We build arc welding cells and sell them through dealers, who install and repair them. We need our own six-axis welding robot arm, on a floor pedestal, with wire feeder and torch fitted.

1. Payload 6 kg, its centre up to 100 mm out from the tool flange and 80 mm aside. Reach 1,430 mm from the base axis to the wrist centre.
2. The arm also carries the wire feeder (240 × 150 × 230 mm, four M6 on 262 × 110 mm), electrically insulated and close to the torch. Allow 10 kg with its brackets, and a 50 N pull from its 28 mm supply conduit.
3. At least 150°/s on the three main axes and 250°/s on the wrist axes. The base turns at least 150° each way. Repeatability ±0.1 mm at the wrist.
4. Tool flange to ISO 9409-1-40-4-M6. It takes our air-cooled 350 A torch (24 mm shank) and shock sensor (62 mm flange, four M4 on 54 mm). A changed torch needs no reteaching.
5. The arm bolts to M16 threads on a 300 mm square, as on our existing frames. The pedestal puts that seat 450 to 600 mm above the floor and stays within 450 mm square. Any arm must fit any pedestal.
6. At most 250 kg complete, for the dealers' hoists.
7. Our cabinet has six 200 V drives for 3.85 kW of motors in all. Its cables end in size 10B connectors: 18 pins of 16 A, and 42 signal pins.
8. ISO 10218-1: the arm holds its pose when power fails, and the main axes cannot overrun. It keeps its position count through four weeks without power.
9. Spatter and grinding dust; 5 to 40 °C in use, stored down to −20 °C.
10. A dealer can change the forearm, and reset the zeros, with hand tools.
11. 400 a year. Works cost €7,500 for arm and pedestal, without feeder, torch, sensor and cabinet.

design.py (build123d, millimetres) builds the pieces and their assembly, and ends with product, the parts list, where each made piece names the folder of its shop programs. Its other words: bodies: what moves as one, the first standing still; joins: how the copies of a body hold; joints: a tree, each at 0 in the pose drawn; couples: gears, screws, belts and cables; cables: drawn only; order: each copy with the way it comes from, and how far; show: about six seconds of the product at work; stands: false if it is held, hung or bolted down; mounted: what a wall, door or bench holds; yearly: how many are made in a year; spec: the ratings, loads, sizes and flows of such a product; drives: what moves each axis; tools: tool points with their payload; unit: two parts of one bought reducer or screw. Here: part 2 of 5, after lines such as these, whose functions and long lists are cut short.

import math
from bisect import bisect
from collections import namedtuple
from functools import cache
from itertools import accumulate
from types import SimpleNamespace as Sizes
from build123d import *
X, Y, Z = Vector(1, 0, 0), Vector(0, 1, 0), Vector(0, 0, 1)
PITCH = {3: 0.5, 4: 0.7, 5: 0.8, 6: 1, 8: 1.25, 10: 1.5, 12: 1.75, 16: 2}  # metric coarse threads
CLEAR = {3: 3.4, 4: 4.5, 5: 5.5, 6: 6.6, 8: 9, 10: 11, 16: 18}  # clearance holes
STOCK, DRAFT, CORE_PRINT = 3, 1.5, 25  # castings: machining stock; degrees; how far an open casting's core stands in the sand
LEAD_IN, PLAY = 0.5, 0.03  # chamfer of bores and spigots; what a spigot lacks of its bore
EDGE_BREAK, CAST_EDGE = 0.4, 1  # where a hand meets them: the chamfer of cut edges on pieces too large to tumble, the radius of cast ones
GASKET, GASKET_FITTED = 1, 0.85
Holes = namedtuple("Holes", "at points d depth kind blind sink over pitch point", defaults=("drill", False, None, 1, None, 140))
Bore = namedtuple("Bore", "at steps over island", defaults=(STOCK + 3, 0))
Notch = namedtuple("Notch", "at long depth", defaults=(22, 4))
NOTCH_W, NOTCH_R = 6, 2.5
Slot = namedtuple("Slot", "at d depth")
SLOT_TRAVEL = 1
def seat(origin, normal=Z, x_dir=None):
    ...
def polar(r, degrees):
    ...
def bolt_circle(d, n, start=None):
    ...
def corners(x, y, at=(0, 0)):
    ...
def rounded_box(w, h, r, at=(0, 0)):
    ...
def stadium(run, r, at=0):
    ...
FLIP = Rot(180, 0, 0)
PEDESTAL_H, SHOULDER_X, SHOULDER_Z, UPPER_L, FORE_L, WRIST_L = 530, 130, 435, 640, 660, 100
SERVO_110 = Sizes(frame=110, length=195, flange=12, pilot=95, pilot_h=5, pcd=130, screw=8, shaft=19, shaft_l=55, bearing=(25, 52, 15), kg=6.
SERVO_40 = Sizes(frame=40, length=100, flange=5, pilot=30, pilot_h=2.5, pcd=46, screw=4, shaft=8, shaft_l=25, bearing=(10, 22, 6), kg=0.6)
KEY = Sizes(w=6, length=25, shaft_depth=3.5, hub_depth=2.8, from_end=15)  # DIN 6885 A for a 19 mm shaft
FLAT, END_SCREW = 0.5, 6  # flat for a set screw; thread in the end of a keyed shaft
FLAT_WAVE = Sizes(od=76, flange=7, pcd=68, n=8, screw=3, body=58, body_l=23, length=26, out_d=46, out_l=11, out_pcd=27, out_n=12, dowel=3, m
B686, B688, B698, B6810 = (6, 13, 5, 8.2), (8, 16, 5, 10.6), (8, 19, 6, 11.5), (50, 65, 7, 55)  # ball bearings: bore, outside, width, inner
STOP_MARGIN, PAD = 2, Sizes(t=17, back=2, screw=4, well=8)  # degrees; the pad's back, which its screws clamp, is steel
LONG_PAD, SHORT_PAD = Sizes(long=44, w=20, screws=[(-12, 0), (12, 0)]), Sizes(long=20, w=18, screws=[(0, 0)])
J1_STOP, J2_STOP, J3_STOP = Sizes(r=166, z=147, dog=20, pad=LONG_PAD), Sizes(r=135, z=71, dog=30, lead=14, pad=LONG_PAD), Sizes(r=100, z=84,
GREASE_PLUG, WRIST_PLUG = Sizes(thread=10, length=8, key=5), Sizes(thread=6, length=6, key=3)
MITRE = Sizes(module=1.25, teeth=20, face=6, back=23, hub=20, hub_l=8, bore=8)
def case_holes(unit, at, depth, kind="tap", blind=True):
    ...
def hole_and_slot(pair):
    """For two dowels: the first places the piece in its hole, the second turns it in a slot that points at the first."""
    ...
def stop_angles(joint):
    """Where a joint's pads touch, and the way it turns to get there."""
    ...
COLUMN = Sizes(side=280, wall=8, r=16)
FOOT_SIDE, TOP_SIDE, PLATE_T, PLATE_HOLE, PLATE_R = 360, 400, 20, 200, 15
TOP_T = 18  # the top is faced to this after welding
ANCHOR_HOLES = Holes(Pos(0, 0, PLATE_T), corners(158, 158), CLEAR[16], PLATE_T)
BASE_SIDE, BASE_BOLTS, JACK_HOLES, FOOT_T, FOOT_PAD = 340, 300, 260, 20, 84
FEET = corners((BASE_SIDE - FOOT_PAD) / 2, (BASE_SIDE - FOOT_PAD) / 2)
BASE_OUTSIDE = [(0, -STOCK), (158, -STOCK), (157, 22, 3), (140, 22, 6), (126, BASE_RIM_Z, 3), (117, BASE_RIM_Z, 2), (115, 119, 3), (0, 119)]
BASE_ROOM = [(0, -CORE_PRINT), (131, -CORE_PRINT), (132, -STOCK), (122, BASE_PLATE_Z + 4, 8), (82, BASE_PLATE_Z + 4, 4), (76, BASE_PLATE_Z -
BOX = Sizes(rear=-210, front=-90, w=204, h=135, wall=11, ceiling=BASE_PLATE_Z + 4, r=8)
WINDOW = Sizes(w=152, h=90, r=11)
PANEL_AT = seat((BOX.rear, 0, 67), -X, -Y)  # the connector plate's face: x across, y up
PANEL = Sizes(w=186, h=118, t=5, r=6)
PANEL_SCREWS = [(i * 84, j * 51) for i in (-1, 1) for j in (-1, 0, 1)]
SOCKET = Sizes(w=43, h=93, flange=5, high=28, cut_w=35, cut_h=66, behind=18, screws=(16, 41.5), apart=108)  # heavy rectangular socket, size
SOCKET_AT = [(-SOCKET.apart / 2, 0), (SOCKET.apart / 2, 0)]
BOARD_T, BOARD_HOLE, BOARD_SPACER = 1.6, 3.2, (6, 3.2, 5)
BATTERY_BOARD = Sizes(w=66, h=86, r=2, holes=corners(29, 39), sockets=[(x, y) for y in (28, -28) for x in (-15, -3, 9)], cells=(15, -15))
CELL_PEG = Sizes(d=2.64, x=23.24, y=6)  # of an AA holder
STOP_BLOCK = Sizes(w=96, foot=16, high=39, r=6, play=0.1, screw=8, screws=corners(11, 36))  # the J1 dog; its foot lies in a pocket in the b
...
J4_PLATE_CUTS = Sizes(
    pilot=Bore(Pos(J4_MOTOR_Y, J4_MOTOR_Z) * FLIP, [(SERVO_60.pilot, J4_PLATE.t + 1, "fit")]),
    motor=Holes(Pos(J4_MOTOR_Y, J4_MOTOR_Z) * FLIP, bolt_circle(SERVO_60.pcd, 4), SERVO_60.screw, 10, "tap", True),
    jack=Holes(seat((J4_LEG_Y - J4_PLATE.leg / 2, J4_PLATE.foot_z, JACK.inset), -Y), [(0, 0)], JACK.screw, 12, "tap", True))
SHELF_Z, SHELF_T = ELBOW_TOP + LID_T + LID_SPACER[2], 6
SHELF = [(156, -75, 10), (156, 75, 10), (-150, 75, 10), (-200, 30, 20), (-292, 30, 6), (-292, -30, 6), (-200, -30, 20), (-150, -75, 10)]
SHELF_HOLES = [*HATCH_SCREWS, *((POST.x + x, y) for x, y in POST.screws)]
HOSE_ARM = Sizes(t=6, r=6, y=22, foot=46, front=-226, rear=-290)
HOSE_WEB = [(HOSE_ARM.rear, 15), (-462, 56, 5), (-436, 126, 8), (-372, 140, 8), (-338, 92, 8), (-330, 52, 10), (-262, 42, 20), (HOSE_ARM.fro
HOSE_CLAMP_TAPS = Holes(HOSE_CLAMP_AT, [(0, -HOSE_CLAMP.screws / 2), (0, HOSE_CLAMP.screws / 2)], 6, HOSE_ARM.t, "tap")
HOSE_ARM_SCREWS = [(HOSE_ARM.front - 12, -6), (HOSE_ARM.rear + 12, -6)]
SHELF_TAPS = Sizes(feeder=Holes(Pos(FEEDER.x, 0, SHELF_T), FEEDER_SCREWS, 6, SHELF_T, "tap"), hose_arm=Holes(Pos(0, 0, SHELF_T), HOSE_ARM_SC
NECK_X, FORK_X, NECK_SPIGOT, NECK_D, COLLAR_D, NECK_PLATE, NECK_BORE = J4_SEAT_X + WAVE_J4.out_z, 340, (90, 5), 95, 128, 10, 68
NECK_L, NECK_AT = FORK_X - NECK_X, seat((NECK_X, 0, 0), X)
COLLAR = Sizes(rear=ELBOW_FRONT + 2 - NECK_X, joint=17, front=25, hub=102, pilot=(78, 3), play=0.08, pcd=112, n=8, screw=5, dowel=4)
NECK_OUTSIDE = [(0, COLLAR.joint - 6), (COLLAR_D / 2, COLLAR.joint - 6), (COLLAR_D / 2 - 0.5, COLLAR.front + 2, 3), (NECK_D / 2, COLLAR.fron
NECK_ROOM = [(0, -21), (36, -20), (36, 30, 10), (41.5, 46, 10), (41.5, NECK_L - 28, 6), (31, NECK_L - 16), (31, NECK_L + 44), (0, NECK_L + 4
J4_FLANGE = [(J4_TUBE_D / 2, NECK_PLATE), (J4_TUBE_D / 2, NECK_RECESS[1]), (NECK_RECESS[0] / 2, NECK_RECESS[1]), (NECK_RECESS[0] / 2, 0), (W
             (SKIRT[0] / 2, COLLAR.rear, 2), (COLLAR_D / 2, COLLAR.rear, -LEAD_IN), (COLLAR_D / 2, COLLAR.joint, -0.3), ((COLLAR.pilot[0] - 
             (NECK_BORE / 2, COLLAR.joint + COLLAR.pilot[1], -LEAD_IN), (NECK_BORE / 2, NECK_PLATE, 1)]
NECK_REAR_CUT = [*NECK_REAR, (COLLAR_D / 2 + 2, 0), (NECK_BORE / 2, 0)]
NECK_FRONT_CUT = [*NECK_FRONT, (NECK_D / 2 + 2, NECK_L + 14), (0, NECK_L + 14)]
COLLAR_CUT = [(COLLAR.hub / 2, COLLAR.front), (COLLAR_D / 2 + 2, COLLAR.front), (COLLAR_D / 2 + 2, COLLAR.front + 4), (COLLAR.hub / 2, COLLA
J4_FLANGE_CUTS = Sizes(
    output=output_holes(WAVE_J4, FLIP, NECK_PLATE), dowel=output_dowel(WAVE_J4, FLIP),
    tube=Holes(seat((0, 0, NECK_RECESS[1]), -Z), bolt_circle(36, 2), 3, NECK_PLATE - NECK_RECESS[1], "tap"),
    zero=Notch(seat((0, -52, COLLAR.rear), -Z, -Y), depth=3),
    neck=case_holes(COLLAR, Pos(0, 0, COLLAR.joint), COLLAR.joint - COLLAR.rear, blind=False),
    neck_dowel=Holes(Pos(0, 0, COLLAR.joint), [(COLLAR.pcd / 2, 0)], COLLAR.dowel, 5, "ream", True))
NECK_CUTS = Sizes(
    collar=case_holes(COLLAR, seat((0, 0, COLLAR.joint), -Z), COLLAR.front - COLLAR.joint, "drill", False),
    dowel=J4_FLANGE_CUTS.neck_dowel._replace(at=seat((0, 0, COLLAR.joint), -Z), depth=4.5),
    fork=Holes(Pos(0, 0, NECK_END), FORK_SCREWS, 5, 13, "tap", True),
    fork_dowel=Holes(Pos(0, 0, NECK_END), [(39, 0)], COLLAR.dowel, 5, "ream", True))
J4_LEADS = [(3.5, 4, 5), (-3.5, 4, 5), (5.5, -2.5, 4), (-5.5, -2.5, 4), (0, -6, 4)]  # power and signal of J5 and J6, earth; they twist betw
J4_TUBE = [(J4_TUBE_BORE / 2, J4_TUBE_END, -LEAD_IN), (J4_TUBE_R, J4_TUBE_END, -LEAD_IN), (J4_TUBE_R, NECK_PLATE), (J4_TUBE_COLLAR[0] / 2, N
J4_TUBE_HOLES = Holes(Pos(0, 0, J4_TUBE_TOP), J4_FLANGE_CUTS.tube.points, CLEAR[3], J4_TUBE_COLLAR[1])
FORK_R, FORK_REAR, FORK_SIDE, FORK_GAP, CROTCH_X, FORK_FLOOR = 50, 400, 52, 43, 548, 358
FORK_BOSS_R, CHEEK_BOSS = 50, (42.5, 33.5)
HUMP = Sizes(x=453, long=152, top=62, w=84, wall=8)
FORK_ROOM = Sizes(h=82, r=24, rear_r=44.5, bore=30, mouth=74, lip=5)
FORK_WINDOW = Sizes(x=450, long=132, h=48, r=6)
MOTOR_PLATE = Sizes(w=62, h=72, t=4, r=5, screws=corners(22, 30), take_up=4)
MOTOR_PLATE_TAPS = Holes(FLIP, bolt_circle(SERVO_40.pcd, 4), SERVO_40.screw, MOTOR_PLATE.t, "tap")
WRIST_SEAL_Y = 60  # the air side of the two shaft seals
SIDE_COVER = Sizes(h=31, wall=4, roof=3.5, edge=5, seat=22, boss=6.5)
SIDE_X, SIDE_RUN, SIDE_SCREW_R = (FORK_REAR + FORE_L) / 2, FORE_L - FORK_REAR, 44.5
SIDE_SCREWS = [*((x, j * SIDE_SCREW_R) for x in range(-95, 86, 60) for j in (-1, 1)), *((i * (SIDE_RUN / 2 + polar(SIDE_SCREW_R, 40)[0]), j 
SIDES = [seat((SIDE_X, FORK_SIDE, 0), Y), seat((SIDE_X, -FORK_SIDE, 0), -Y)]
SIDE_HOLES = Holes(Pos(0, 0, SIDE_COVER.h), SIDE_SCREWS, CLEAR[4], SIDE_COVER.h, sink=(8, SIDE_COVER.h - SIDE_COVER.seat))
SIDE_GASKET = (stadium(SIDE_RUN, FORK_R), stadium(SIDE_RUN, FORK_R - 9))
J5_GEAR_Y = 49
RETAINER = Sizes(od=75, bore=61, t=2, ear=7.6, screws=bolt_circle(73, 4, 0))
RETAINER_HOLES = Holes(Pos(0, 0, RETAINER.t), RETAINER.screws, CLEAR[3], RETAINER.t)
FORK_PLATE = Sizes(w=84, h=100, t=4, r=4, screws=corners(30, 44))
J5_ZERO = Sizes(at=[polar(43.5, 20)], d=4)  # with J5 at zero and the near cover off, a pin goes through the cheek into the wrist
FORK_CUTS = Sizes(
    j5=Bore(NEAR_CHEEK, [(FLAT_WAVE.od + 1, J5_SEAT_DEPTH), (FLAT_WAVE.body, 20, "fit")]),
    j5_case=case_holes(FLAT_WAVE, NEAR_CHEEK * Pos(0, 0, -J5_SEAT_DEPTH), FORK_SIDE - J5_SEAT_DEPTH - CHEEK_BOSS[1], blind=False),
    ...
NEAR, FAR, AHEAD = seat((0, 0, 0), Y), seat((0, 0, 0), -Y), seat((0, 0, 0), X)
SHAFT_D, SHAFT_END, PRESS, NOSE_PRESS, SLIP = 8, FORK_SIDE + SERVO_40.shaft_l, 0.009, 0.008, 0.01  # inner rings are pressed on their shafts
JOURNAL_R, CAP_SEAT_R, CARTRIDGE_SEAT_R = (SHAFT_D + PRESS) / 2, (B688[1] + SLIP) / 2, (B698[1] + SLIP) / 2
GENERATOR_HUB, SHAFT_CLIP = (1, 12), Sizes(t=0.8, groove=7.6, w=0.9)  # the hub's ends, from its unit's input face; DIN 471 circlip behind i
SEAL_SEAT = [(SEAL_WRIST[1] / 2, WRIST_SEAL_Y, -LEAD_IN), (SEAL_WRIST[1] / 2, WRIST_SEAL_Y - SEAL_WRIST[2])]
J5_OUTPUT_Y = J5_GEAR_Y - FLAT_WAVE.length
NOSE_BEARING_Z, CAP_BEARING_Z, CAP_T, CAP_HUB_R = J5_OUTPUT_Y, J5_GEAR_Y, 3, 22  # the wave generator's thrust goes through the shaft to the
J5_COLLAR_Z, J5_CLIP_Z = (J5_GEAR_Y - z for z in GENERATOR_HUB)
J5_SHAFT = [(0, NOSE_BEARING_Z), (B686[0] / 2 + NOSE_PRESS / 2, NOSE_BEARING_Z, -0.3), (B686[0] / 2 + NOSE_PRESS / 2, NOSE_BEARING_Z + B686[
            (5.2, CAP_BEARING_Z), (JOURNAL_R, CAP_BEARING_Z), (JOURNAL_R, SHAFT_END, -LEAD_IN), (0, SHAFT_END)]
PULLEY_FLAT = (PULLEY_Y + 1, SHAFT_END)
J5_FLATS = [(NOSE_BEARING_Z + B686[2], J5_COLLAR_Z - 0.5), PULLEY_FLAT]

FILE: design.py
J5_CAP = [(CAP_SEAT_R, J5_GEAR_Y - 1.5, -0.3), ((FLAT_WAVE.mouth - PLAY) / 2, J5_GEAR_Y - 1.5, -0.3), ((FLAT_WAVE.mouth - PLAY) / 2, J5_GEAR_Y), (FLAT_WAVE.od / 2, J5_GEAR_Y, -0.3), (FLAT_WAVE.od / 2, J5_GEAR_Y + CAP_T, -0.3),
          (CAP_HUB_R, J5_GEAR_Y + CAP_T, 2), (CAP_HUB_R, WRIST_SEAL_Y, -LEAD_IN), *SEAL_SEAT, (6.8, SEAL_SEAT[1][1]), (6.8, CAP_BEARING_Z + B688[2]), (CAP_SEAT_R, CAP_BEARING_Z + B688[2])]
J5_CAP_HOLES = case_holes(FLAT_WAVE, Pos(0, 0, J5_GEAR_Y + CAP_T), CAP_T, "drill", False)
J5_CAP_PORT = Holes(Pos(0, 0, WRIST_SEAL_Y), [(16, 0)], WRIST_PLUG.thread, WRIST_SEAL_Y - J5_CAP[0][1], "tap")

# ---- Wrist
WRIST_SIDE, WRIST_R, NOSE_R, WRIST_SWEEP_R, J6_GEAR_X, WRIST_FRONT, WRIST_WALL_Y = 32, 40, 41, 46, 58, 61, 18.5
WRIST_BARREL = [(0, WRIST_SIDE + STOCK), (WRIST_R - 1, WRIST_SIDE + STOCK), (WRIST_R, 0), (WRIST_R - 1, -WRIST_SIDE - STOCK), (0, -WRIST_SIDE - STOCK)]
WRIST_NOSE = [(0, -5), (28, -5), (NOSE_R, 24, 20), (NOSE_R, WRIST_FRONT + 5), (0, WRIST_FRONT + 5)]
CARTRIDGE = Sizes(spigot=36, start=24, end=53, pcd=43, n=4, screw=3, bearings=(26, 44), clip=(20, 1.1), ring_z=28, shoulder=54, nose=32)  # each mitre gear shaft runs in one
CARTRIDGE_SPIGOT = [(8.3, CARTRIDGE.start), ((CARTRIDGE.spigot - PLAY) / 2, CARTRIDGE.start, -LEAD_IN), ((CARTRIDGE.spigot - PLAY) / 2, WRIST_SIDE)]
CARTRIDGE_FLOOR = [(CARTRIDGE_SEAT_R, CARTRIDGE.bearings[0]), (8.3, CARTRIDGE.bearings[0])]
GEAR_CARTRIDGE = [*CARTRIDGE_SPIGOT, (B6810[0] / 2, WRIST_SIDE, -LEAD_IN), (B6810[0] / 2, CARTRIDGE.end, -LEAD_IN), (CARTRIDGE_SEAT_R, CARTRIDGE.end, -LEAD_IN), *CARTRIDGE_FLOOR]
CROSS_CARTRIDGE = [*CARTRIDGE_SPIGOT, (CARTRIDGE.shoulder / 2, WRIST_SIDE, -LEAD_IN), (CARTRIDGE.shoulder / 2, FORK_SIDE - B6810[2], -0.3), ((B6810[0] + PRESS) / 2, FORK_SIDE - B6810[2]), ((B6810[0] + PRESS) / 2, CARTRIDGE.end, -LEAD_IN),
                   (CARTRIDGE.nose / 2, CARTRIDGE.end), (CARTRIDGE.nose / 2, WRIST_SEAL_Y, -LEAD_IN), *SEAL_SEAT, (CARTRIDGE_SEAT_R, SEAL_SEAT[1][1], -LEAD_IN), *CARTRIDGE_FLOOR]
CLIP_Z = CARTRIDGE.bearings[1] + B698[2]
CARTRIDGE_HOLES = case_holes(CARTRIDGE, Pos(0, 0, CARTRIDGE.end), CARTRIDGE.end - WRIST_SIDE, "drill", False)
CARTRIDGE_PASSAGES = Holes(Pos(0, 0, CARTRIDGE.end), bolt_circle(28, 2), 4, CARTRIDGE.end - CARTRIDGE.start)  # the mitre gears and both reducers share one sealed room of grease
# A ground spacer against the inner ring sets each mitre gear at its mounting distance, and another the J6 wave generator at its depth
MITRE_SPACER, GENERATOR_SPACER = ((11, 8.1, length) for length in (CARTRIDGE.bearings[0] - MITRE.back, J6_GEAR_X + GENERATOR_HUB[0] - CLIP_Z))
BEARING_SPACER = (B698[1] - 0.1, 16, CARTRIDGE.bearings[1] - CARTRIDGE.bearings[0] - B698[2])  # between the outer rings, as long as the shaft's collar
MITRE_FLAT, J6_CLIP_Z = (9, MITRE.back), J6_GEAR_X + GENERATOR_HUB[1]
GEAR_SHAFT, CROSS_SHAFT = ([(0, MITRE_FLAT[0]), (JOURNAL_R, MITRE_FLAT[0], -LEAD_IN), (JOURNAL_R, CARTRIDGE.bearings[0] + B698[2]), (5.5, CARTRIDGE.bearings[0] + B698[2]), (5.5, CARTRIDGE.bearings[1]), (JOURNAL_R, CARTRIDGE.bearings[1]),
                            (JOURNAL_R, end, -LEAD_IN), (0, end)] for end in (J6_CLIP_Z + 3, SHAFT_END))
GEAR_SHAFT_FLATS, CROSS_SHAFT_FLATS = [MITRE_FLAT, (J6_GEAR_X + GENERATOR_HUB[0], GEAR_SHAFT[-1][1])], [MITRE_FLAT, PULLEY_FLAT]
J6_GEAR = seat((J6_GEAR_X, 0, 0), X)
WAVE_OUTPUT_TAPS = Holes(Pos(0, 0, FLAT_WAVE.length), bolt_circle(FLAT_WAVE.out_pcd, FLAT_WAVE.out_n, 0)[1:], 3, 8.5, "tap", True)
WAVE_DOWEL = Holes(Pos(0, 0, FLAT_WAVE.length), [(FLAT_WAVE.out_pcd / 2, 0)], FLAT_WAVE.dowel, 4.5, "ream", True)
WRIST_PORTS = [Holes(seat(way * WRIST_R, way), [(0, 0)], WRIST_PLUG.thread, 8, "tap", True) for way in (-X, -Z)]  # grease in and out
WRIST_PASSAGES = [Holes(port.at, port.points, 4, WRIST_R - CARTRIDGE.spigot / 2 + 1) for port in WRIST_PORTS]
WRIST_CUTS = Sizes(
    near=Bore(NEAR * Pos(0, 0, WRIST_SIDE), [(2 * WRIST_SWEEP_R, 0), (FLAT_WAVE.body + 2, WRIST_SIDE - J5_OUTPUT_Y - 2.5), (FLAT_WAVE.out_d, WRIST_SIDE - J5_OUTPUT_Y, "fit")], 10),
    output=Holes(NEAR * Pos(0, 0, J5_OUTPUT_Y), WAVE_OUTPUT_TAPS.points, CLEAR[3], J5_OUTPUT_Y - WRIST_WALL_Y),
    dowel=WAVE_DOWEL._replace(at=NEAR * Pos(0, 0, J5_OUTPUT_Y), blind=False),
    relief=Holes(NEAR * Pos(0, 0, J5_OUTPUT_Y), [(0, 0)], 10, J5_OUTPUT_Y - WRIST_WALL_Y),
    zero=Holes(NEAR * Pos(0, 0, WRIST_SIDE), J5_ZERO.at, J5_ZERO.d, 4, "ream", True),
    far=Bore(FAR * Pos(0, 0, WRIST_SIDE), [(2 * WRIST_SWEEP_R, 0), (CARTRIDGE.spigot, WRIST_SIDE + WRIST_WALL_Y, "fit")], 10),
    far_taps=case_holes(CARTRIDGE, FAR * Pos(0, 0, WRIST_SIDE), 10),
    front=Bore(AHEAD * Pos(0, 0, WRIST_FRONT), [(FLAT_WAVE.od, WRIST_FRONT - J6_GEAR_X, "fit"), (B6810[0] + 1, WRIST_FRONT - WRIST_SIDE), (CARTRIDGE.spigot, WRIST_FRONT - 10, "fit")]),
    front_taps=case_holes(CARTRIDGE, AHEAD * Pos(0, 0, WRIST_SIDE), 10),
    j6_case=case_holes(FLAT_WAVE, J6_GEAR, 8))
RING_END, RING_SEAT = 22, 18  # nose ring, from the J6 unit's seat
NOSE_RING = [(FLAT_WAVE.od / 2 + 0.1, 4, -0.3), (NOSE_R, 4, -0.3), (NOSE_R, RING_END, -2), (FLAT_WAVE.body / 2 + 0.05, RING_END, -0.3), (FLAT_WAVE.body / 2 + 0.05, FLAT_WAVE.flange, -LEAD_IN), (FLAT_WAVE.od / 2 + 0.1, FLAT_WAVE.flange)]
NOSE_RING_HOLES = Holes(Pos(0, 0, RING_END), WRIST_CUTS.j6_case.points, CLEAR[3], RING_END - FLAT_WAVE.flange, sink=(6, RING_END - RING_SEAT))
NOSE_RING_ZERO = Notch(seat((0, 26, RING_END), Z, Y), depth=3)

# ---- Tool flange, ISO 9409-1-40-4-M6; z = 0 on its face
ISO = Sizes(pcd=40, screw=6, rim=50, recess=25, depth=6, dowel=6)
FLANGE_D, FLANGE_BACK, FLANGE_SEAT = 62, J6_GEAR_X + FLAT_WAVE.length - WRIST_L, -10
TOOL_FLANGE = [(0, FLANGE_BACK), (FLAT_WAVE.out_d / 2, FLANGE_BACK), (FLAT_WAVE.out_d / 2, FLANGE_BACK - 2, -0.3), (FLANGE_D / 2, FLANGE_BACK - 2, -LEAD_IN), (FLANGE_D / 2, -ISO.depth, -LEAD_IN), ((ISO.rim - PLAY) / 2, -ISO.depth),
               ((ISO.rim - PLAY) / 2, 0, -LEAD_IN), (ISO.recess / 2, 0, -LEAD_IN), (ISO.recess / 2, -ISO.depth), (0, -ISO.depth)]
FLANGE_CUTS = Sizes(output=Holes(Pos(), WAVE_OUTPUT_TAPS.points[::2], CLEAR[3], -FLANGE_BACK, sink=(6, -FLANGE_SEAT)), tool=Holes(Pos(), bolt_circle(ISO.pcd, 4), ISO.screw, 10, "tap", True),
                    dowel=Holes(Pos(), [(ISO.pcd / 2, 0)], ISO.dowel, 7, "ream", True), output_dowel=WAVE_DOWEL._replace(at=seat((0, 0, FLANGE_BACK), -Z)),
                    zero=Notch(Pos(ISO.rim / 2 + 1, 0, -ISO.depth), 12, 12.5))

# ---- Shock sensor and torch, in the flange's frame
ADAPTER_T, ADAPTER_SEAT, SENSOR_PILOT = 10, 3.5, 12
SENSOR = Sizes(flange=4, pcd=54, body=45, end=78, nose_screws=bolt_circle(30, 4), nose_dowels=bolt_circle(30, 2))
SENSOR_ADAPTER = [(SENSOR_PILOT / 2, -4, -0.3), ((ISO.recess - PLAY) / 2, -4, -LEAD_IN), ((ISO.recess - PLAY) / 2, 0), (FLANGE_D / 2, 0, -LEAD_IN), (FLANGE_D / 2, ADAPTER_T, -LEAD_IN), (SENSOR_PILOT / 2, ADAPTER_T, -LEAD_IN)]
ADAPTER_CUTS = Sizes(flange=Holes(Pos(0, 0, ADAPTER_T), FLANGE_CUTS.tool.points, CLEAR[6], ADAPTER_T, sink=(11, ADAPTER_T - ADAPTER_SEAT)), sensor=Holes(Pos(0, 0, ADAPTER_T), bolt_circle(SENSOR.pcd, 4, 0), 4, ADAPTER_T, "tap"),
                     dowel=Holes(Pos(0, 0, ADAPTER_T), FLANGE_CUTS.dowel.points, ISO.dowel, ADAPTER_T, "ream"))
SENSOR_TAPS = Holes(Pos(0, 0, SENSOR.end), SENSOR.nose_screws, 4, 10, "tap", True)
SENSOR_DOWELS = Holes(Pos(0, 0, SENSOR.end), SENSOR.nose_dowels, 4, 5, "ream", True)
SENSOR_OUTLET = Rot(0, 0, 45) * seat((SENSOR.body / 2, 0, 34), X)
TORCH = Sizes(lean=22, bend_z=255, tip_z=325, held=167, seat=24, body=34, rear=335, neck=16, nozzle=21, nozzle_l=52, bend_r=70, cable=20)
TORCH_AT = Pos(0, 0, TORCH.bend_z) * Rot(0, -TORCH.lean, 0)  # z toward the tip, from where the neck bends
TORCH_CLAMP = Sizes(w=44, long=24, high=17, gap=0.5, screws=33, r=3)
TORCH_CLAMP_AT = TORCH_AT * Pos(0, 0, -TORCH.held)
TORCH_CLAMP_OUTLINE = [(TORCH_CLAMP.gap, -TORCH_CLAMP.w / 2), (TORCH_CLAMP.high, -TORCH_CLAMP.w / 2, -1), (TORCH_CLAMP.high, TORCH_CLAMP.w / 2, -1), (TORCH_CLAMP.gap, TORCH_CLAMP.w / 2)]
TORCH_ARM_T, TORCH_ARM_BACK = 12, -22
TORCH_ARM_FACE = TORCH_CLAMP_AT * seat((-TORCH_CLAMP.high, 0, 0), X)
TORCH_PIN = Sizes(d=4, long=14, in_arm=6, at=[(0, -7), (0, 7)])  # two pins stand through the lower clamp into the torch's shank, so that a changed torch has the same tool point
TORCH_ARM_CUTS = Sizes(sensor=Holes(Pos(0, 0, SENSOR.end + TORCH_ARM_T), SENSOR.nose_screws, CLEAR[4], TORCH_ARM_T),
                       clamp=Holes(TORCH_ARM_FACE, [(-TORCH_CLAMP.screws / 2, 0), (TORCH_CLAMP.screws / 2, 0)], 5, 13, "tap", True),
                       pins=Holes(TORCH_ARM_FACE, TORCH_PIN.at, TORCH_PIN.d, TORCH_PIN.in_arm, "ream", True, point=118))
TORCH_ARM_DOWELS = hole_and_slot(SENSOR_DOWELS._replace(at=SENSOR_DOWELS.at * FLIP))
TORCH_CLAMP_HOLES = Holes(seat((TORCH_CLAMP.high, 0, 0), X), TORCH_ARM_CUTS.clamp.points, CLEAR[5], TORCH_CLAMP.high)
TORCH_CLAMP_PINS = hole_and_slot(Holes(TORCH_CLAMP_HOLES.at, TORCH_PIN.at, TORCH_PIN.d, TORCH_CLAMP.high - TORCH.seat / 2 + 1, "ream"))


# ======== Features


def outline(points):
    """A closed outline as lines (start, end) and arcs (start, end, centre, middle). A point's third figure rounds its corner, or chamfers it if negative."""
    ends = []
    for k, (x, y, *size) in enumerate(points):
        here = Vector(x, y)
        back, ahead = ((Vector(*points[i % len(points)][:2]) - here).normalized() for i in (k - 1, k + 1))
        half, size = math.radians(back.get_angle(ahead)) / 2, size[0] if size else 0
        run = size / math.tan(half) if size > 0 else -size
        centre = here + (back + ahead).normalized() * (size / math.sin(half)) if size > 0 else None
        ends.append((here + back * run, here + ahead * run, *((centre, centre + (here - centre).normalized() * size) if size > 0 else ())))
    edges = [edge for corner, following in zip(ends, ends[1:] + ends[:1]) for edge in (corner, (corner[1], following[0]))]
    return [tuple((p.X, p.Y) for p in edge) for edge in edges if (edge[1] - edge[0]).length > 1e-6]


def shape(points, plane=Plane.XY):
    """The sketch within an outline."""
    with BuildSketch(plane) as sketch:
        with BuildLine():
            for start, end, *arc in outline(points):
                ThreePointArc(start, arc[1], end) if arc else Line(start, end)
        make_face()
    return sketch.sketch


def turned(profile, at=Pos(), mode=Mode.ADD):
    """Revolves (radius, height) about the z axis of "at"."""
    revolve(shape(profile, Plane(at * Plane.XZ.location)), Axis(at.position, at.z_axis.direction), mode=mode)


def prism(points, low, high, at=Pos(), taper=0, mode=Mode.ADD):
    """Extrudes an outline along the z axis of "at"."""
    way = at.z_axis.direction * math.copysign(1, high - low)
    face = shape(points, Plane(at * Pos(0, 0, low))).face()
    extrude(face if face.normal_at().dot(way) > 0 else -face, abs(high - low), taper=taper, mode=mode)


def drafted(points, half, at, taper=DRAFT):
    """Extrudes an outline to both sides of a parting, the plane z = 0 of "at"."""
    with BuildPart() as both:
        for way in (1, -1):
            prism(points, 0, way * half, at, taper)
    add(both.part)


def disc(d, low, high, at=Pos(), mode=Mode.ADD):
    with Locations(at * Pos(0, 0, (low + high) / 2)):
        Cylinder(d / 2, abs(high - low), mode=mode)


def faced(at, w=1000, h=1000, over=20):
    """Machines away what stands above the plane z = 0 of "at"."""
    prism(corners(w / 2, h / 2), 0, over, at, mode=Mode.SUBTRACT)


def ridge(at):
    """Drafts a face that lies along the pull: it falls away to both sides of the x axis of "at"."""
    for way in (1, -1):
        split(bisect_by=Plane(at * Rot(way * DRAFT, 0, 0)), keep=Keep.BOTTOM)


def face_at(part, at):
    """The largest face in the plane z = 0 of "at"."""
    plane = Plane(at)
    return part.faces().filter_by(plane).filter_by(lambda face: abs(plane.to_local_coords(face.center()).Z) < 0.01).sort_by(SortBy.AREA)[-1]


def break_edges(part, *faces, longer=0):
    """Chamfers the outlines of machined faces, or only their edges over some length."""
    chamfer([edge for at in faces for edge in face_at(part, at).outer_wire().edges() if edge.length > longer], EDGE_BREAK)


def pitch_of(holes):
    return holes.pitch or PITCH[holes.d]


def pilot_of(holes):
    """Diameter and depth of the drill that goes first."""
    if holes.kind == "tap":
        return round(holes.d - pitch_of(holes) + 0.001, 1), holes.depth + 2 * pitch_of(holes) * holes.blind
    return (holes.d - (0.2 if holes.d > 4 else 0.1), holes.depth + holes.blind) if holes.kind == "ream" else (holes.d, holes.depth)


def notch_outline(notch):
    return [(notch.long, NOTCH_W / 2), (0, NOTCH_W / 2, NOTCH_R), (0, -NOTCH_W / 2, NOTCH_R), (notch.long, -NOTCH_W / 2)]


def cut(*features):
    """Cuts bores, notches, slots and patterns of holes. Blind holes end in the drill's point."""
    for f in features:
        if isinstance(f, Notch):
            prism(notch_outline(f), 1, -f.depth, f.at, mode=Mode.SUBTRACT)
            continue
        if isinstance(f, Slot):
            prism(stadium(SLOT_TRAVEL, (f.d + PLAY) / 2), 1, -f.depth, f.at, mode=Mode.SUBTRACT)
            continue
        if isinstance(f, Bore):
            profile, level = [(0, f.over)], f.over
            for d, depth, *fit in f.steps:
                mouth = min(level, 0)
                profile += [(d / 2 + LEAD_IN, level), (d / 2 + LEAD_IN, mouth), (d / 2, mouth - LEAD_IN)][level == mouth:] if fit else [(d / 2, level)]
                profile.append((d / 2, level := -depth))
            boss = [(f.island / 2, level), (f.island / 2, level + 2 * STOCK), (0, level + 2 * STOCK)]
            turned([*profile, *(boss if f.island else [(0, level)])], f.at, Mode.SUBTRACT)
            continue
        d, depth = pilot_of(f)
        profile = [(f.sink[0] / 2, f.over), (f.sink[0] / 2, -f.sink[1]), (f.d / 2, -f.sink[1])] if f.sink else [(f.d / 2, f.over)]
        profile += [(f.d / 2, -f.depth), (d / 2, -f.depth), (d / 2, -depth), (0, -depth - d / 2 / math.tan(math.radians(f.point / 2)))] if f.blind else [(f.d / 2, -f.depth - 0.5), (0, -f.depth - 0.5)]
        tool = Solid.revolve(Face(Wire.make_polygon([(r, 0, z) for r, z in [(0, f.over), *profile]])), 360, Axis.Z)
        with Locations(*[f.at * Pos(x, y) for x, y in f.points]):
            add(tool, mode=Mode.SUBTRACT)


def each(cuts):
    return vars(cuts).values()


def section(x, y0, y1, z0, z1, n, mid, slope):
    """A flowing outline across x: y0 to y1 wide at height mid, z0 to z1 high; n is its fullness above and below, slope its draft."""
    y, half, edges = (y0 + y1) / 2, (y1 - y0) / 2, []
    for high, power in zip((z1 - mid, z0 - mid), n):
        lean = min(slope * abs(high), 0.6 * half)
        turns = [k * math.pi / 400 for k in range(401)]
        rise = [abs(math.sin(t)) ** (2 / power) if 0 < k < 400 else 0 for k, t in enumerate(turns)]
        fine = [Vector(x, y + (half - lean * r) * math.copysign(abs(math.cos(t)) ** (2 / power), math.cos(t)), mid + high * r) for t, r in zip(turns, rise)]
        run = [0, *accumulate((b - a).length for a, b in zip(fine, fine[1:]))]
        spots = [(bisect(run, s := run[-1] * k / 12) - 1, s) for k in range(1, 12)]
        points = [fine[0], *(fine[i] + (fine[i + 1] - fine[i]) * ((s - run[i]) / (run[i + 1] - run[i])) for i, s in spots), fine[-1]]
        ways = [Vector(0, -lean, way * high).normalized() * (run[-1] / 12) for way in (1, -1)]
        edges.append(Edge.make_spline(points, ways, parameters=list(range(13)), scale=False))
    return Wire(edges)


def even(rows, count=20):
    """Rows at even steps, on curves that pass through the given ones and never overshoot them."""
    flat = [(*r[:5], *(r[5] if isinstance(r[5], tuple) else (r[5], r[5])), r[6]) for r in rows]
    steps = [b[0] - a[0] for a, b in zip(flat, flat[1:])]
    rates = [[(v - u) / h for u, v in zip(a, b)] for a, b, h in zip(flat, flat[1:], steps)]
    slopes = [rates[0], *([2 * p * q / (p + q) if p * q > 0 else 0 for p, q in zip(a, b)] for a, b in zip(rates, rates[1:])), rates[-1]]
    out = []
    for i in range(count):
        s, k = i * sum(steps) / (count - 1), 0
        while k < len(steps) - 1 and s > steps[k]:
            s, k = s - steps[k], k + 1
        t, h = s / steps[k], steps[k]
        r = [(1 + 2 * t) * (1 - t) ** 2 * a + t * (1 - t) ** 2 * h * p + t * t * (3 - 2 * t) * b + t * t * (t - 1) * h * q for a, b, p, q in zip(flat[k], flat[k + 1], slopes[k], slopes[k + 1])]
        out.append((*r[:5], (r[5], r[6]), r[7]))
    return out


def flowing(rows, wall=0, at=Plane.XY):
    """A smooth solid along x through the rows; with wall, the room inside it."""
    inset = [(x, y0 + wall, y1 - wall, z0 + wall, z1 - wall, n, mid) for x, y0, y1, z0, z1, n, mid in even(rows)]
    return Solid.make_loft([at * section(*row, math.tan(math.radians(2 * DRAFT))) for row in inset])


def tooth_gaps(teeth, low, high):
    """Cuts involute teeth of 20 degrees, with a tooth on the x axis."""
    pitch, angle = GEAR_MODULE * teeth / 2, math.radians(20)
    base, root, tip = pitch * math.cos(angle), pitch - 1.25 * GEAR_MODULE, pitch + GEAR_MODULE + 0.3
    involute = lambda r: math.tan(math.acos(base / max(r, base))) - math.acos(base / max(r, base))
    half = lambda r: math.degrees((math.pi * GEAR_MODULE / 2 + BACKLASH) / (2 * pitch) - involute(pitch) + involute(r))
    start = max(base, root + 0.4 * GEAR_MODULE)
    with BuildSketch(Plane.XY.offset(low)) as gap:
        with BuildLine():
            for way in (1, -1):
                ThreePointArc(*(polar(r, way * half(r)) for r in (start, pitch, tip)))
            Line(polar(tip, half(tip)), polar(tip, -half(tip)))
            Polyline(polar(start, half(start)), polar(root, 0.6 * half(start)), polar(root, -0.6 * half(start)), polar(start, -half(start)))
        make_face()
    extrude([Rot(0, 0, (k + 0.5) * 360 / teeth) * gap.sketch.face() for k in range(teeth)], high - low, dir=Z, mode=Mode.SUBTRACT)


def keyway(shaft, low, high):
    """The keyway in a hub, toward +x."""
    prism(corners((shaft / 2 + KEY.hub_depth) / 2, KEY.w / 2, ((shaft / 2 + KEY.hub_depth) / 2, 0)), low, high, mode=Mode.SUBTRACT)


def flats(shaft, spans):
    """Flats on a shaft, toward +x."""
    for low, high in spans:
        prism(corners(2, shaft / 2, (shaft / 2 - FLAT + 2, 0)), low, high, mode=Mode.SUBTRACT)


def groove(d, low, w):
    """Round a shaft or spigot, down to that diameter."""
    turned(corners(2, w / 2, (d / 2 + 2, low + w / 2)), mode=Mode.SUBTRACT)


def hexagon(af):
    return bolt_circle(af / math.cos(math.radians(30)), 6)


def slot(at, d, travel, t):
    with BuildSketch() as sketch:
        with Locations(*at):
            SlotCenterToCenter(travel, d)
    extrude(sketch.sketch, t, mode=Mode.SUBTRACT)


def grommet(bore, leads):
    """A disc that is squeezed into a bore; each lead is laid in sideways, through a slit to the rim or to the hole beside it."""
    d = bore * (1 + GROMMET_SQUEEZE)
    disc(d, 0, GROMMET_T)
    for x, y, lead in leads:
        through([(x, y)], lead, GROMMET_T)
        way, length = (math.degrees(math.atan2(y, x)), d / 2) if math.hypot(x, y) > lead else (-90, 2 * lead)
        prism(corners(length / 2, GROMMET_SLIT / 2, (length / 2, 0)), 0, GROMMET_T, Pos(x, y) * Rot(0, 0, way), mode=Mode.SUBTRACT)


def through(points, d, t):
    """Plain holes in sheet that lies on z = 0."""
    cut(Holes(Pos(0, 0, t), points, d, t))


# ======== Pedestal and base


def make_pedestal_foot():
    with BuildPart() as foot:
        prism(rounded_box(FOOT_SIDE, FOOT_SIDE, PLATE_R), 0, PLATE_T)
        through([(0, 0)], PLATE_HOLE, PLATE_T)
        cut(ANCHOR_HOLES)
        chamfer(foot.edges().filter_by(Plane.XY), EDGE_BREAK)
    return foot.part


def make_pedestal_column():
    with BuildPart() as column:
        inside = COLUMN.side - 2 * COLUMN.wall
        prism(rounded_box(COLUMN.side, COLUMN.side, COLUMN.r), PLATE_T, PEDESTAL_H - TOP_T)
        prism(rounded_box(inside, inside, COLUMN.r - COLUMN.wall), 0, PEDESTAL_H, mode=Mode.SUBTRACT)
    return column.part


def make_pedestal_top():
    with BuildPart() as top:
        prism(rounded_box(TOP_SIDE, TOP_SIDE, PLATE_R), 0, TOP_T)
        through([(0, 0)], PLATE_HOLE, TOP_T)
        chamfer(top.edges().filter_by(Plane.XY), EDGE_BREAK)
        cut(*each(PEDESTAL_CUTS))
    return top.part


@cache
def base_outside():
    with BuildPart() as box:
        rear = BOX.rear - 5.5
        prism(rounded_box(BOX.front - rear, BOX.w, BOX.r, ((BOX.front + rear) / 2, 0)), -STOCK, BOX.h, taper=DRAFT)
        fillet(box.edges().group_by(Axis.Z)[-1], 4)
        turned([(0, 100), (121, 100), (121, 170), (0, 170)], mode=Mode.SUBTRACT)
    with BuildPart() as foot:
        prism(rounded_box(FOOT_PAD, FOOT_PAD, 16), -STOCK, FOOT_T + 2, taper=DRAFT)
        fillet(foot.edges().group_by(Axis.Z)[-1], CAST_EDGE)
    with BuildPart() as base:
        turned(BASE_OUTSIDE)
        with Locations(*FEET):
            add(foot.part)
        add(box.part)
        fillet(base.edges(Select.NEW), 5)
    return base.part


@cache
def base_core():
    rear = BOX.rear + BOX.wall
    box = rounded_box(BOX.front - rear, BOX.w - 2 * BOX.wall + 2, 6, ((BOX.front + rear) / 2, 0))
    with BuildPart() as core:
        prism(box, -STOCK, BOX.ceiling, taper=DRAFT)
        fillet(core.edges().group_by(Axis.Z)[-1], 2.5)
        prism(box, -STOCK, -CORE_PRINT, taper=2 * DRAFT)
        turned(BASE_ROOM)
        prism(rounded_box(DRAIN.rib, DRAIN.rib - 2, 5), 0, DRAIN.r - DRAIN.mouth, DRAIN_MOUTH, mode=Mode.SUBTRACT)
        prism(rounded_box(DRAIN.rib + 2, 32, 8, (0, -5)), 0, -20, BASE_CLIP_AT, mode=Mode.SUBTRACT)
    return core.part


def make_base():
    with BuildPart() as base:
        add(base_outside())
        add(base_core(), mode=Mode.SUBTRACT)
        faced(FLIP)
        faced(PANEL_AT)
        chamfer(face_at(base, PANEL_AT).edges() + face_at(base, FLIP).outer_wire().edges().filter_by(GeomType.LINE), EDGE_BREAK)  # rear face and feet
        chamfer(face_at(base, FLIP).outer_wire().edges().filter_by(GeomType.CIRCLE).group_by(SortBy.RADIUS, tol_digits=1)[-1], EDGE_BREAK)  # the rim between the feet
        prism(rounded_box(WINDOW.w, WINDOW.h, WINDOW.r), 0, -BOX.wall - 5, PANEL_AT, mode=Mode.SUBTRACT)
        prism(STOP_POCKET, 0, STOP_BLOCK.high, STOP_BLOCK_AT, mode=Mode.SUBTRACT)
        cut(*each(BASE_CUTS), *each(BASE_DOWELS))
    return base.part


def make_j1_stop_block():
    with BuildPart() as block:
        prism(STOP_FOOT, 0, STOP_BLOCK.foot)
        prism(corners(LONG_PAD.long / 2, J1_STOP.dog / 2), STOP_BLOCK.foot, STOP_BLOCK.high)
        cut(STOP_BLOCK_HOLES, *STOP_BLOCK_TAPS)
    return block.part


def make_connector_plate():
    with BuildPart() as plate:
        prism(rounded_box(PANEL.w, PANEL.h, PANEL.r), 0, PANEL.t)
        for at in SOCKET_AT:
            prism(rounded_box(SOCKET.cut_w, SOCKET.cut_h, 2, at), 0, PANEL.t, mode=Mode.SUBTRACT)
        through(PANEL_SCREWS, CLEAR[5], PANEL.t)
        cut(*each(PANEL_TAPS))
    return plate.part


def make_connector_gasket():
    with BuildPart() as gasket:
        prism(rounded_box(PANEL.w, PANEL.h, PANEL.r), 0, GASKET)
        prism(rounded_box(WINDOW.w, WINDOW.h, WINDOW.r), 0, GASKET, mode=Mode.SUBTRACT)
        through(PANEL_SCREWS, CLEAR[5], GASKET)
    return gasket.part


def make_battery_board():
    b = BATTERY_BOARD
    with BuildPart() as board:
        prism(rounded_box(b.w, b.h, b.r), 0, BOARD_T)
        through(b.holes, BOARD_HOLE, BOARD_T)
        for y in b.cells:
            through([(-CELL_PEG.x, y + CELL_PEG.y), (CELL_PEG.x, y - CELL_PEG.y)], CELL_PEG.d, BOARD_T)
    return board.part


def make_j1_cable_tube():
    with BuildPart() as tube:
        turned(J1_TUBE)
        disc(BARB.groove_d, BARB_GROOVE_Z, BARB_GROOVE_Z + BARB.groove_w, mode=Mode.SUBTRACT)
    return tube.part


def make_j1_tube_bush():
    with BuildPart() as bush:
        turned(J1_BUSH)
        groove(TUBE_BORE + BUSH.tight, 0, BARB.z)
    return bush.part


def make_j1_cable_hood():
    with BuildPart() as hood:
        prism(HOOD.outline, 0, HOOD.t)
        cut(*each(HOOD_CUTS))
    return hood.part

def make_j1_grommet():
    with BuildPart() as rubber:
        grommet(HOOD.seat, J1_LEADS)
    return rubber.part


# ======== Turret


def make_j1_pinion():
    with BuildPart() as pinion:
        turned(PINION)
        keyway(SERVO_110.shaft, 0, PINION_L)
        tooth_gaps(PINION_TEETH, *PINION_FACE)
    return pinion.part


def make_j1_centre_gear():
    with BuildPart() as gear:
        turned(CENTRE_GEAR)
        cut(CENTRE_HOLES)
        tooth_gaps(CENTRE_TEETH, -CENTRE_PILOT, CENTRE_FACE - CENTRE_PILOT)
    return gear.part


def stop_lug(stop, at, way, high):
    """A buttress that stands from the parting toward the arm. When its pad touches, the dog lies on the x axis of "at", having turned "way" about z."""
    face, tip = stop.dog / 2 + PAD.t - stop.z * math.tan(math.radians(DRAFT)), stop.r + stop.pad.long / 2
    root = tip - stop.pad.long - 30
    with BuildPart() as lug:
        prism([(root, way * face), (tip, way * face, 4), (tip, way * (face + 16), 8), (root - 10, way * (face + stop.pad.long + 12))], 0, -high, at, DRAFT)
        fillet(face_at(lug, at * Pos(0, 0, -high)).edges(), CAST_EDGE)
    add(lug.part)


@cache
def turret_outside():
    with BuildPart() as deck:
        turned(DECK_OUTSIDE, Rot(0, 0, 90))
        with BuildPart():
            turned([(0, 150), (LOBE_R - 8, 150), (LOBE_R, 215, 40), (LOBE_R, DECK_TOP + 6), (0, DECK_TOP + 6)], Pos(J1_MOTOR_X, 0))
            ridge(Pos(0, 0, DECK_TOP + STOCK + 1.5))
        fillet(deck.edges(Select.NEW), 3)
        ridge(seat((0, 0, DECK_Z - 5.5), -Z))
    with BuildPart() as wedge:
        drafted(J1_LUG, J1_LUG_BOSS.w / 2, FAR)
        for angle, way in stop_angles("J1"):
            split(bisect_by=Plane(Rot(0, 0, -angle) * seat((0, way * (J1_STOP.dog / 2 + PAD.t), 0), way * Y)))
        fillet(wedge.faces().sort_by(SortBy.AREA)[-2:].edges(), CAST_EDGE)
    with BuildPart() as boss:
        drafted(J1_LUG_BOSS.side, J1_LUG_BOSS.w / 2, FAR)
        fillet(boss.faces().filter_by(Plane.XZ).edges(), CAST_EDGE)
    with BuildPart() as turret:
        add(deck.part)
        add(boss.part)
        add(wedge.part)
        add(flowing(TURRET_NECK, at=NECK_AXES))
        turned(RING_OUTSIDE, RING_AXIS)
        for angle, way in stop_angles("J2"):
            stop_lug(J2_STOP, RING_AXIS * Rot(0, 0, angle + J2_STOP.lead - 90), way, J2_LUG_H)
    return turret.part


@cache
def turret_cores():
    """The gear room; the cup with the J2 seat and the hollow of the neck. Each runs out into its prints."""
    with BuildPart() as gear_room:
        turned(DECK_ROOM)
        turned([(0, PINION_SUMP.z), (PINION_SUMP.r - 1, PINION_SUMP.z, 3), (PINION_SUMP.r, DECK_FLOOR), (SERVO_110.pilot / 2 - STOCK, DECK_FLOOR, 4), (SERVO_110.pilot / 2 - STOCK, 275), (0, 277)], Pos(J1_MOTOR_X, 0))
    with BuildPart() as cup:
        p = NECK_POCKET
        add(flowing(TURRET_NECK[1:-1], NECK_WALL, NECK_AXES))
        turned(RING_METAL, RING_AXIS * Rot(0, 0, -90), Mode.SUBTRACT)
        turned(RING_ROOM, RING_AXIS * Rot(0, 0, -90))
        prism(rounded_box(p.w, p.h, 20), p.floor, -105, seat((p.x, 0, p.z), Y), DRAFT)
    return gear_room.part, cup.part


def make_turret():
    with BuildPart() as turret:
        add(turret_outside())
        add(turret_cores(), mode=Mode.SUBTRACT)
        faced(J1_GEAR * Pos(DECK_FACED_X - 200, 0), 400)
        disc(J2_RIM_FACED, 0, 10, TURRET_CUTS.j2.at, Mode.SUBTRACT)
        cut(*each(TURRET_CUTS))
        break_edges(turret, J1_GEAR, TURRET_CUTS.j2.at, longer=TURRET_OPEN_EDGE)
        lobe = Pos(J1_MOTOR_X, 0, DECK_TOP) * Rot(0, 0, 180 - LOBE_OPEN_ARC / 2)
        corner = shape([(LOBE_R - EDGE_BREAK, 0), (LOBE_R + EDGE_BREAK, -2 * EDGE_BREAK), (LOBE_R + EDGE_BREAK, 0)], Plane(lobe * Plane.XZ.location))
        revolve(corner, Axis(lobe.position, Z), LOBE_OPEN_ARC, mode=Mode.SUBTRACT)
    return turret.part


# ======== Upper arm


@cache
def upper_arm_outside():
    with BuildPart() as arm:
        add(flowing(UPPER_ARM))
        for h in HUBS:
            top = h.outer + STOCK
            turned([(0, h.inner - STOCK), (h.r - 2, h.inner - STOCK), (h.r, ARM_MID), (h.r - 2, top - 24, 20), (COVER_R + 1, top), (0, top)], Pos(h.x, 0) * Rot(0, 0, 0 if h.x else 180))
            if h.blend:
                fillet(arm.edges(Select.NEW), h.blend)
            turned([(0, 0), (HUB_RECESS[0] / 2 + 10, 0), (HUB_RECESS[0] / 2, h.output + HUB_RECESS[1], 3), (0, h.output + HUB_RECESS[1])], Pos(h.x, 0), Mode.SUBTRACT)
        for h, dog in zip(HUBS, DOGS):
            pad = h.stop.pad
            prism(rounded_box(pad.long + 2, h.stop.dog + 2 * STOCK + 2, 3), DOG_BACKING.z - h.stop.z, -pad.w / 2, dog, DRAFT)
        turned([(0, -8), (16, -8), (11, 0), (0, 0)], CLIP_AT)
    return arm.part


@cache
def upper_arm_core():
    with BuildPart() as core:
        add(flowing(UPPER_ARM, ARM_WALL))
        for h, dog in zip(HUBS, DOGS):
            prism(corners(h.stop.pad.long / 2 + DOG_BACKING.reach, h.r, (dog.position.X, 0)), 0, DOG_BACKING.z, mode=Mode.SUBTRACT)
        for h in HUBS:
            plate, floor, rim, r = h.output + HUB_PLATE + STOCK, h.inner + 12, OPENING / 2 - STOCK, h.unit.out_d / 2
            disc(2 * r + 20, 0, plate + 1, Pos(h.x, 0), Mode.SUBTRACT)
            turned([(0, plate), (r + 4, plate), (r + 9, floor), (h.r - 8, floor, 3), (h.r - 7, ARM_MID), (h.r - 10, h.outer - 22, 10), (rim + 14, h.outer - 12), (rim, h.outer - 12), (rim - 2, h.outer + 35), (0, h.outer + 35)], Pos(h.x, 0))
    return core.part


def make_upper_arm():
    with BuildPart() as arm:
        add(upper_arm_outside())
        add(upper_arm_core(), mode=Mode.SUBTRACT)
        for h, cuts, dog in zip(HUBS, ARM_CUTS, DOGS):
            for way in (1, -1):
                faced(dog * seat((0, way * (h.stop.dog / 2 + 5), h.stop.pad.w / 2 + DOG_FLANK), -Z), h.stop.pad.long + 4, 10, 30)
            disc(2 * h.r, 0, 10, cuts.pilot.at, Mode.SUBTRACT)
            disc(2 * h.r, 0, 10, cuts.opening.at, Mode.SUBTRACT)
            cut(*each(cuts))
        faced(seat((GATE_X, 0, ARM_MID), -X))
        cut(CLIP_TAP, ARM_EARTH, *DOG_TAPS)
    return arm.part


def make_arm_cover():
    with BuildPart() as cover:
        disc(2 * COVER_R, 0, COVER_T)
        through(COVER_SCREWS, CLEAR[5], COVER_T)
        cut(COVER_TAP)
    return cover.part


def make_arm_gasket():
    with BuildPart() as gasket:
        disc(2 * COVER_R, 0, GASKET)
        through([(0, 0)], OPENING, GASKET)
        through(COVER_SCREWS, CLEAR[5], GASKET)
    return gasket.part


# ======== Elbow


@cache
def elbow_outside():
    with BuildPart() as elbow:
        turned(BARREL_OUTSIDE, BARREL_AXIS * Rot(0, 0, 180))
        turned(SNOUT_OUTSIDE, AHEAD * Rot(0, 0, 90))
        fillet(elbow.edges(Select.NEW), 14)
        prism(HATCH_OUTSIDE, 30, ELBOW_TOP + 6)
        fillet(elbow.edges(Select.NEW), 6)
        ridge(seat((ELBOW_FRONT + STOCK + 1, 0, 0), X, Z))
        ridge(Pos(0, 0, ELBOW_TOP + STOCK + 1))
        drafted(POST_PAD, POST.w / 2 + 2, FAR)
        for angle, way in stop_angles("J3"):
            stop_lug(J3_STOP, BARREL_AXIS * Rot(0, 0, 90 + J3_STOP.lead - angle), -way, J3_LUG_H)
    return elbow.part


@cache
def elbow_core():
    with BuildPart() as core:
        turned(BARREL_ROOM, BARREL_AXIS)
        turned(SNOUT_ROOM, AHEAD)
        with BuildPart():
            prism(HATCH_ROOM, 42, ELBOW_TOP + 36)
            ridge(Pos(0, 0, ELBOW_TOP + 35))
        turned(J3_CUP, BARREL_AXIS, Mode.SUBTRACT)
        prism(J4_LUG.plan, J4_LUG.low, J4_LUG.top, mode=Mode.SUBTRACT)
        prism(J4_LUG.ledge_plan, J4_LUG.low, J4_LUG.ledge + STOCK, mode=Mode.SUBTRACT)
        turned(J3_ROOM, BARREL_AXIS)
    return core.part


def make_elbow_housing():
    with BuildPart() as elbow:
        add(elbow_outside())
        add(elbow_core(), mode=Mode.SUBTRACT)
        for at in (DOME_FACE, ELBOW_CUTS.j4.at, ELBOW_CUTS.hatch.at):
            faced(at)
        disc(J3_RIM_FACED, 0, 10, ELBOW_CUTS.j3.at, Mode.SUBTRACT)
        prism(J4_SEAT, J4_PLATE.seat_y, J4_LEG_Y + 10, BARREL_AXIS, mode=Mode.SUBTRACT)
        faced(ELBOW_CUTS.post.at * Pos(6, 0), POST.long + 16, 80)
        cut(*each(ELBOW_CUTS))
    return elbow.part


@cache
def dome_outside():
    with BuildPart() as dome:
        turned(DOME_OUTSIDE)
    return dome.part


@cache
def dome_core():
    with BuildPart() as core:
        turned(DOME_ROOM)
    return core.part


def make_dome():
    with BuildPart() as dome:
        add(dome_outside())
        add(dome_core(), mode=Mode.SUBTRACT)
        faced(FLIP)
        cut(DOME_HOLES)
    return dome.part


def make_dome_gasket():
    with BuildPart() as gasket:
        disc(DOME_GASKET[0], 0, GASKET)
        through([(0, 0)], DOME_GASKET[1], GASKET)
        through(DOME_SCREWS, CLEAR[4], GASKET)
    return gasket.part


def make_elbow_lid():
    with BuildPart() as lid:
        prism(HATCH_OUTSIDE, 0, LID_T)
        through(HATCH_SCREWS, CLEAR[6], LID_T)
        through(LID_SCREWS, CLEAR[4], LID_T)
    return lid.part


def make_j4_motor_plate():
    with BuildPart() as plate:
        prism(J4_PLATE_OUTLINE, 0, J4_PLATE.t)
        for at in J4_PLATE_SLOTS:
            prism(stadium(J4_PLATE.take_up, CLEAR[5] / 2), 0, -J4_PLATE.leg, at, mode=Mode.SUBTRACT)
        cut(*each(J4_PLATE_CUTS))
    return plate.part


def make_feeder_post():
    with BuildPart() as post:
        prism(rounded_box(POST.long, POST.w, POST.r), 0, SHELF_Z - POST_Z)
        through(POST.screws, CLEAR[6], SHELF_Z - POST_Z)
    return post.part


def make_feeder_shelf():
    with BuildPart() as shelf:
        prism(SHELF, 0, SHELF_T)
        chamfer(shelf.edges().filter_by(Plane.XY), EDGE_BREAK)
        through(SHELF_HOLES, CLEAR[6], SHELF_T)
        cut(*each(SHELF_TAPS))
    return shelf.part


def make_hose_arm():
    a = HOSE_ARM
    with BuildPart() as arm:
        foot = [(a.y - a.foot, 0), (a.y + a.t, 0, a.r + a.t), (a.y + a.t, a.r + a.t), (a.y, a.r + a.t), (a.y, a.t, a.r), (a.y - a.foot, a.t)]
        prism(foot, a.rear, a.front, AHEAD)
        prism([(a.front, a.r + a.t), (a.rear, a.r + a.t), *HOSE_WEB], -a.y, -a.y - a.t, FAR)
        through(HOSE_ARM_SCREWS, CLEAR[6], a.t)
        cut(HOSE_CLAMP_TAPS)
    return arm.part


# ======== Forearm


@cache
def neck_outside():
    with BuildPart() as neck:
        turned(NECK_OUTSIDE)
        ridge(seat((0, 0, COLLAR.joint - STOCK - 1), -Z))
        ridge(Pos(0, 0, NECK_L + 9))
    return neck.part


@cache
def neck_core():
    with BuildPart() as core:
        turned(NECK_ROOM)
    return core.part


def make_forearm_neck():
    with BuildPart() as neck:
        add(neck_outside())
        add(neck_core(), mode=Mode.SUBTRACT)
        for profile in (NECK_REAR_CUT, COLLAR_CUT, NECK_FRONT_CUT):
            turned(profile, mode=Mode.SUBTRACT)
        cut(*each(NECK_CUTS))
    return neck.part


def make_j4_flange():
    with BuildPart() as flange:
        turned(J4_FLANGE)
        cut(*each(J4_FLANGE_CUTS))
    return flange.part


def make_j4_cable_tube():
    with BuildPart() as tube:
        turned(J4_TUBE)
        cut(J4_TUBE_HOLES)
    return tube.part


def make_neck_grommet():
    with BuildPart() as rubber:
        grommet(NECK_BORE - 2, J4_LEADS)
    return rubber.part


@cache
def fork_outside():
    side = FORK_SIDE + STOCK
    with BuildPart() as fork:
        for way in (1, -1):
            prism(stadium(SIDE_RUN, FORK_R + FORK_SIDE * math.tan(math.radians(DRAFT)), SIDE_X), 0, way * side, FAR, DRAFT)
            with BuildPart() as hump:
                prism(rounded_box(HUMP.long, 40, 12, (HUMP.x, HUMP.top - 20)), 0, way * HUMP.w / 2, FAR, 2 * DRAFT)
                fillet(hump.edges().group_by(Axis.Y)[0 if way > 0 else -1], 7)
        with BuildPart():
            turned([(0, FORK_X - 6), (FORK_BOSS_R - 1, FORK_X - 6), (FORK_BOSS_R, FORK_REAR - 5), (0, FORK_REAR - 5)], AHEAD)
            ridge(seat((FORK_X - STOCK - 1, 0, 0), -X, Z))
    return fork.part


@cache
def fork_core():
    """Motor room, windows, the gap between the cheeks and their bores, with prints."""
    r, w = FORK_ROOM, FORK_WINDOW
    with BuildPart() as core:
        for way in (1, -1):
            prism([(CROTCH_X + 1, -78), (FORE_L + 78, -78, 20), (FORE_L + 78, 78, 20), (CROTCH_X + 1, 78)], 0, way * FORK_GAP, FAR, DRAFT)
        prism(corners(FORK_GAP, FORK_R + 2), CROTCH_X, CROTCH_X + 10, AHEAD)
        for way in (1, -1):
            turned([(0, way * CHEEK_BOSS[1]), (CHEEK_BOSS[0] - 1, way * CHEEK_BOSS[1], 1), (CHEEK_BOSS[0], way * FORK_GAP), (0, way * FORK_GAP)], FAR * Pos(FORE_L, 0), Mode.SUBTRACT)
            turned([(0, 0), (26, 0), (26, way * (FORK_SIDE + 4)), (25, way * 78), (0, way * 78)], FAR * Pos(FORE_L, 0))
            prism(rounded_box(w.long + 2, w.h + 2, w.r, (w.x, 0)), way * 10, way * 78, FAR, DRAFT)
        prism(rounded_box(2 * FORK_GAP, r.h, r.r), FORK_REAR - 2, CROTCH_X - r.lip, AHEAD)
        prism(rounded_box(r.mouth, r.h, r.r), CROTCH_X - r.lip, CROTCH_X, AHEAD)
        prism(rounded_box(HUMP.long - 30, HUMP.w - 2 * HUMP.wall - 8, 8, (HUMP.x + 7, 0)), 20, HUMP.top - HUMP.wall)
        turned([(0, FORK_X - 41), (r.bore, FORK_X - 40), (r.bore, FORK_FLOOR), (r.rear_r, FORK_FLOOR), (r.rear_r, FORK_REAR, 3), (0, FORK_REAR)], AHEAD)
    return core.part


def make_fork():
    with BuildPart() as fork:
        add(fork_outside())
        add(fork_core(), mode=Mode.SUBTRACT)
        for at in (*SIDES, FORK_CUTS.neck.at):
            faced(at)
        cut(*each(FORK_CUTS))
    return fork.part


@cache
def side_cover_outside():
    with BuildPart() as cover:
        prism(stadium(SIDE_RUN, FORK_R + 0.1), -STOCK, SIDE_COVER.h, taper=DRAFT)
        fillet(cover.edges().group_by(Axis.Z)[-1], SIDE_COVER.edge)
    return cover.part


@cache
def side_cover_core():
    c = SIDE_COVER
    with BuildPart() as core:
        prism(stadium(SIDE_RUN, FORK_R - c.wall), -STOCK, c.h - c.roof, taper=DRAFT)
        fillet(core.edges().group_by(Axis.Z)[-1], 3)
        for at in SIDE_SCREWS:
            turned([(0, -STOCK), (c.boss - 0.7, -STOCK), (c.boss, c.h), (0, c.h)], Pos(*at), Mode.SUBTRACT)
        prism(stadium(SIDE_RUN, SIDE_SCREW_R - c.boss), -STOCK, -CORE_PRINT, taper=2 * DRAFT)
    return core.part


def make_side_cover():
    with BuildPart() as cover:
        add(side_cover_outside())
        add(side_cover_core(), mode=Mode.SUBTRACT)
        faced(FLIP)
        break_edges(cover, FLIP)
        cut(SIDE_HOLES)
        mouths = cover.edges(Select.NEW).filter_by(GeomType.LINE, reverse=True).filter_by_position(Axis.Z, SIDE_COVER.h - SIDE_COVER.edge, SIDE_COVER.h + 1)
        chamfer(mouths, EDGE_BREAK)
    return cover.part


def make_side_gasket():
    with BuildPart() as gasket:
        prism(SIDE_GASKET[0], 0, GASKET)
        prism(SIDE_GASKET[1], 0, GASKET, mode=Mode.SUBTRACT)
        through(SIDE_SCREWS, CLEAR[4], GASKET)
    return gasket.part


def make_wrist_motor_plate():
    p = MOTOR_PLATE
    with BuildPart() as plate:
        prism(rounded_box(p.w, p.h, p.r), 0, p.t)
        through([(0, 0)], SERVO_40.pilot + 0.2, p.t)
        slot(p.screws, CLEAR[4], p.take_up, p.t)
        cut(MOTOR_PLATE_TAPS)
    return plate.part


def make_fork_plate():
    p = FORK_PLATE
    with BuildPart() as plate:
        prism(rounded_box(p.w, p.h, p.r), 0, p.t)
        through(p.screws, CLEAR[4], p.t)
    return plate.part


def make_fork_gasket():
    p = FORK_PLATE
    with BuildPart() as gasket:
        prism(rounded_box(p.w, p.h, p.r), 0, GASKET)
        prism(rounded_box(FORK_ROOM.mouth, FORK_ROOM.h, FORK_ROOM.r), 0, GASKET, mode=Mode.SUBTRACT)
        through(p.screws, CLEAR[4], GASKET)
    return gasket.part


def make_bearing_retainer():
    with BuildPart() as ring:
        disc(RETAINER.od, 0, RETAINER.t)
        for at in RETAINER.screws:
            disc(RETAINER.ear, 0, RETAINER.t, Pos(*at))
        through([(0, 0)], RETAINER.bore, RETAINER.t)
        cut(RETAINER_HOLES)
    return ring.part


def make_j5_shaft():
    with BuildPart() as shaft:
        turned(J5_SHAFT)
        groove(SHAFT_CLIP.groove, J5_CLIP_Z - SHAFT_CLIP.w, SHAFT_CLIP.w)
        flats(SHAFT_D, J5_FLATS)
    return shaft.part


def make_j5_cap():
    with BuildPart() as cap:
        turned(J5_CAP)
        cut(J5_CAP_HOLES, J5_CAP_PORT)
    return cap.part


# ======== Wrist and torch mount


@cache
def wrist_outside():
    with BuildPart() as wrist:
        turned(WRIST_NOSE, AHEAD)
        ridge(seat((WRIST_FRONT + STOCK + 0.5, 0, 0), X, Z))
        turned(WRIST_BARREL, NEAR)
    return wrist.part


@cache
def wrist_core():
    bore, wide = CARTRIDGE.spigot / 2 - STOCK, B6810[0] / 2 - 2
    with BuildPart() as core:
        turned([(0, STOCK - WRIST_WALL_Y), (bore, STOCK - WRIST_WALL_Y, 3), (bore, 42), (bore - 1, 62), (0, 62)], FAR)
        turned([(0, 0), (bore - 1, 0), (bore - 1, WRIST_SIDE + STOCK, 3), (wide, WRIST_SIDE + STOCK, 3), (wide, 90), (0, 91)], AHEAD)
    return core.part

def make_wrist_housing():
    with BuildPart() as wrist:
        add(wrist_outside())
        add(wrist_core(), mode=Mode.SUBTRACT)
        faced(WRIST_CUTS.front.at)
        cut(*each(WRIST_CUTS), *WRIST_PORTS, *WRIST_PASSAGES)
    return wrist.part


def make_gear_cartridge():
    with BuildPart() as cartridge:
        turned(GEAR_CARTRIDGE)
        disc(CARTRIDGE.clip[0], CLIP_Z, CLIP_Z + CARTRIDGE.clip[1], mode=Mode.SUBTRACT)  # groove for a DIN 472 circlip
        cut(CARTRIDGE_HOLES, CARTRIDGE_PASSAGES)
    return cartridge.part
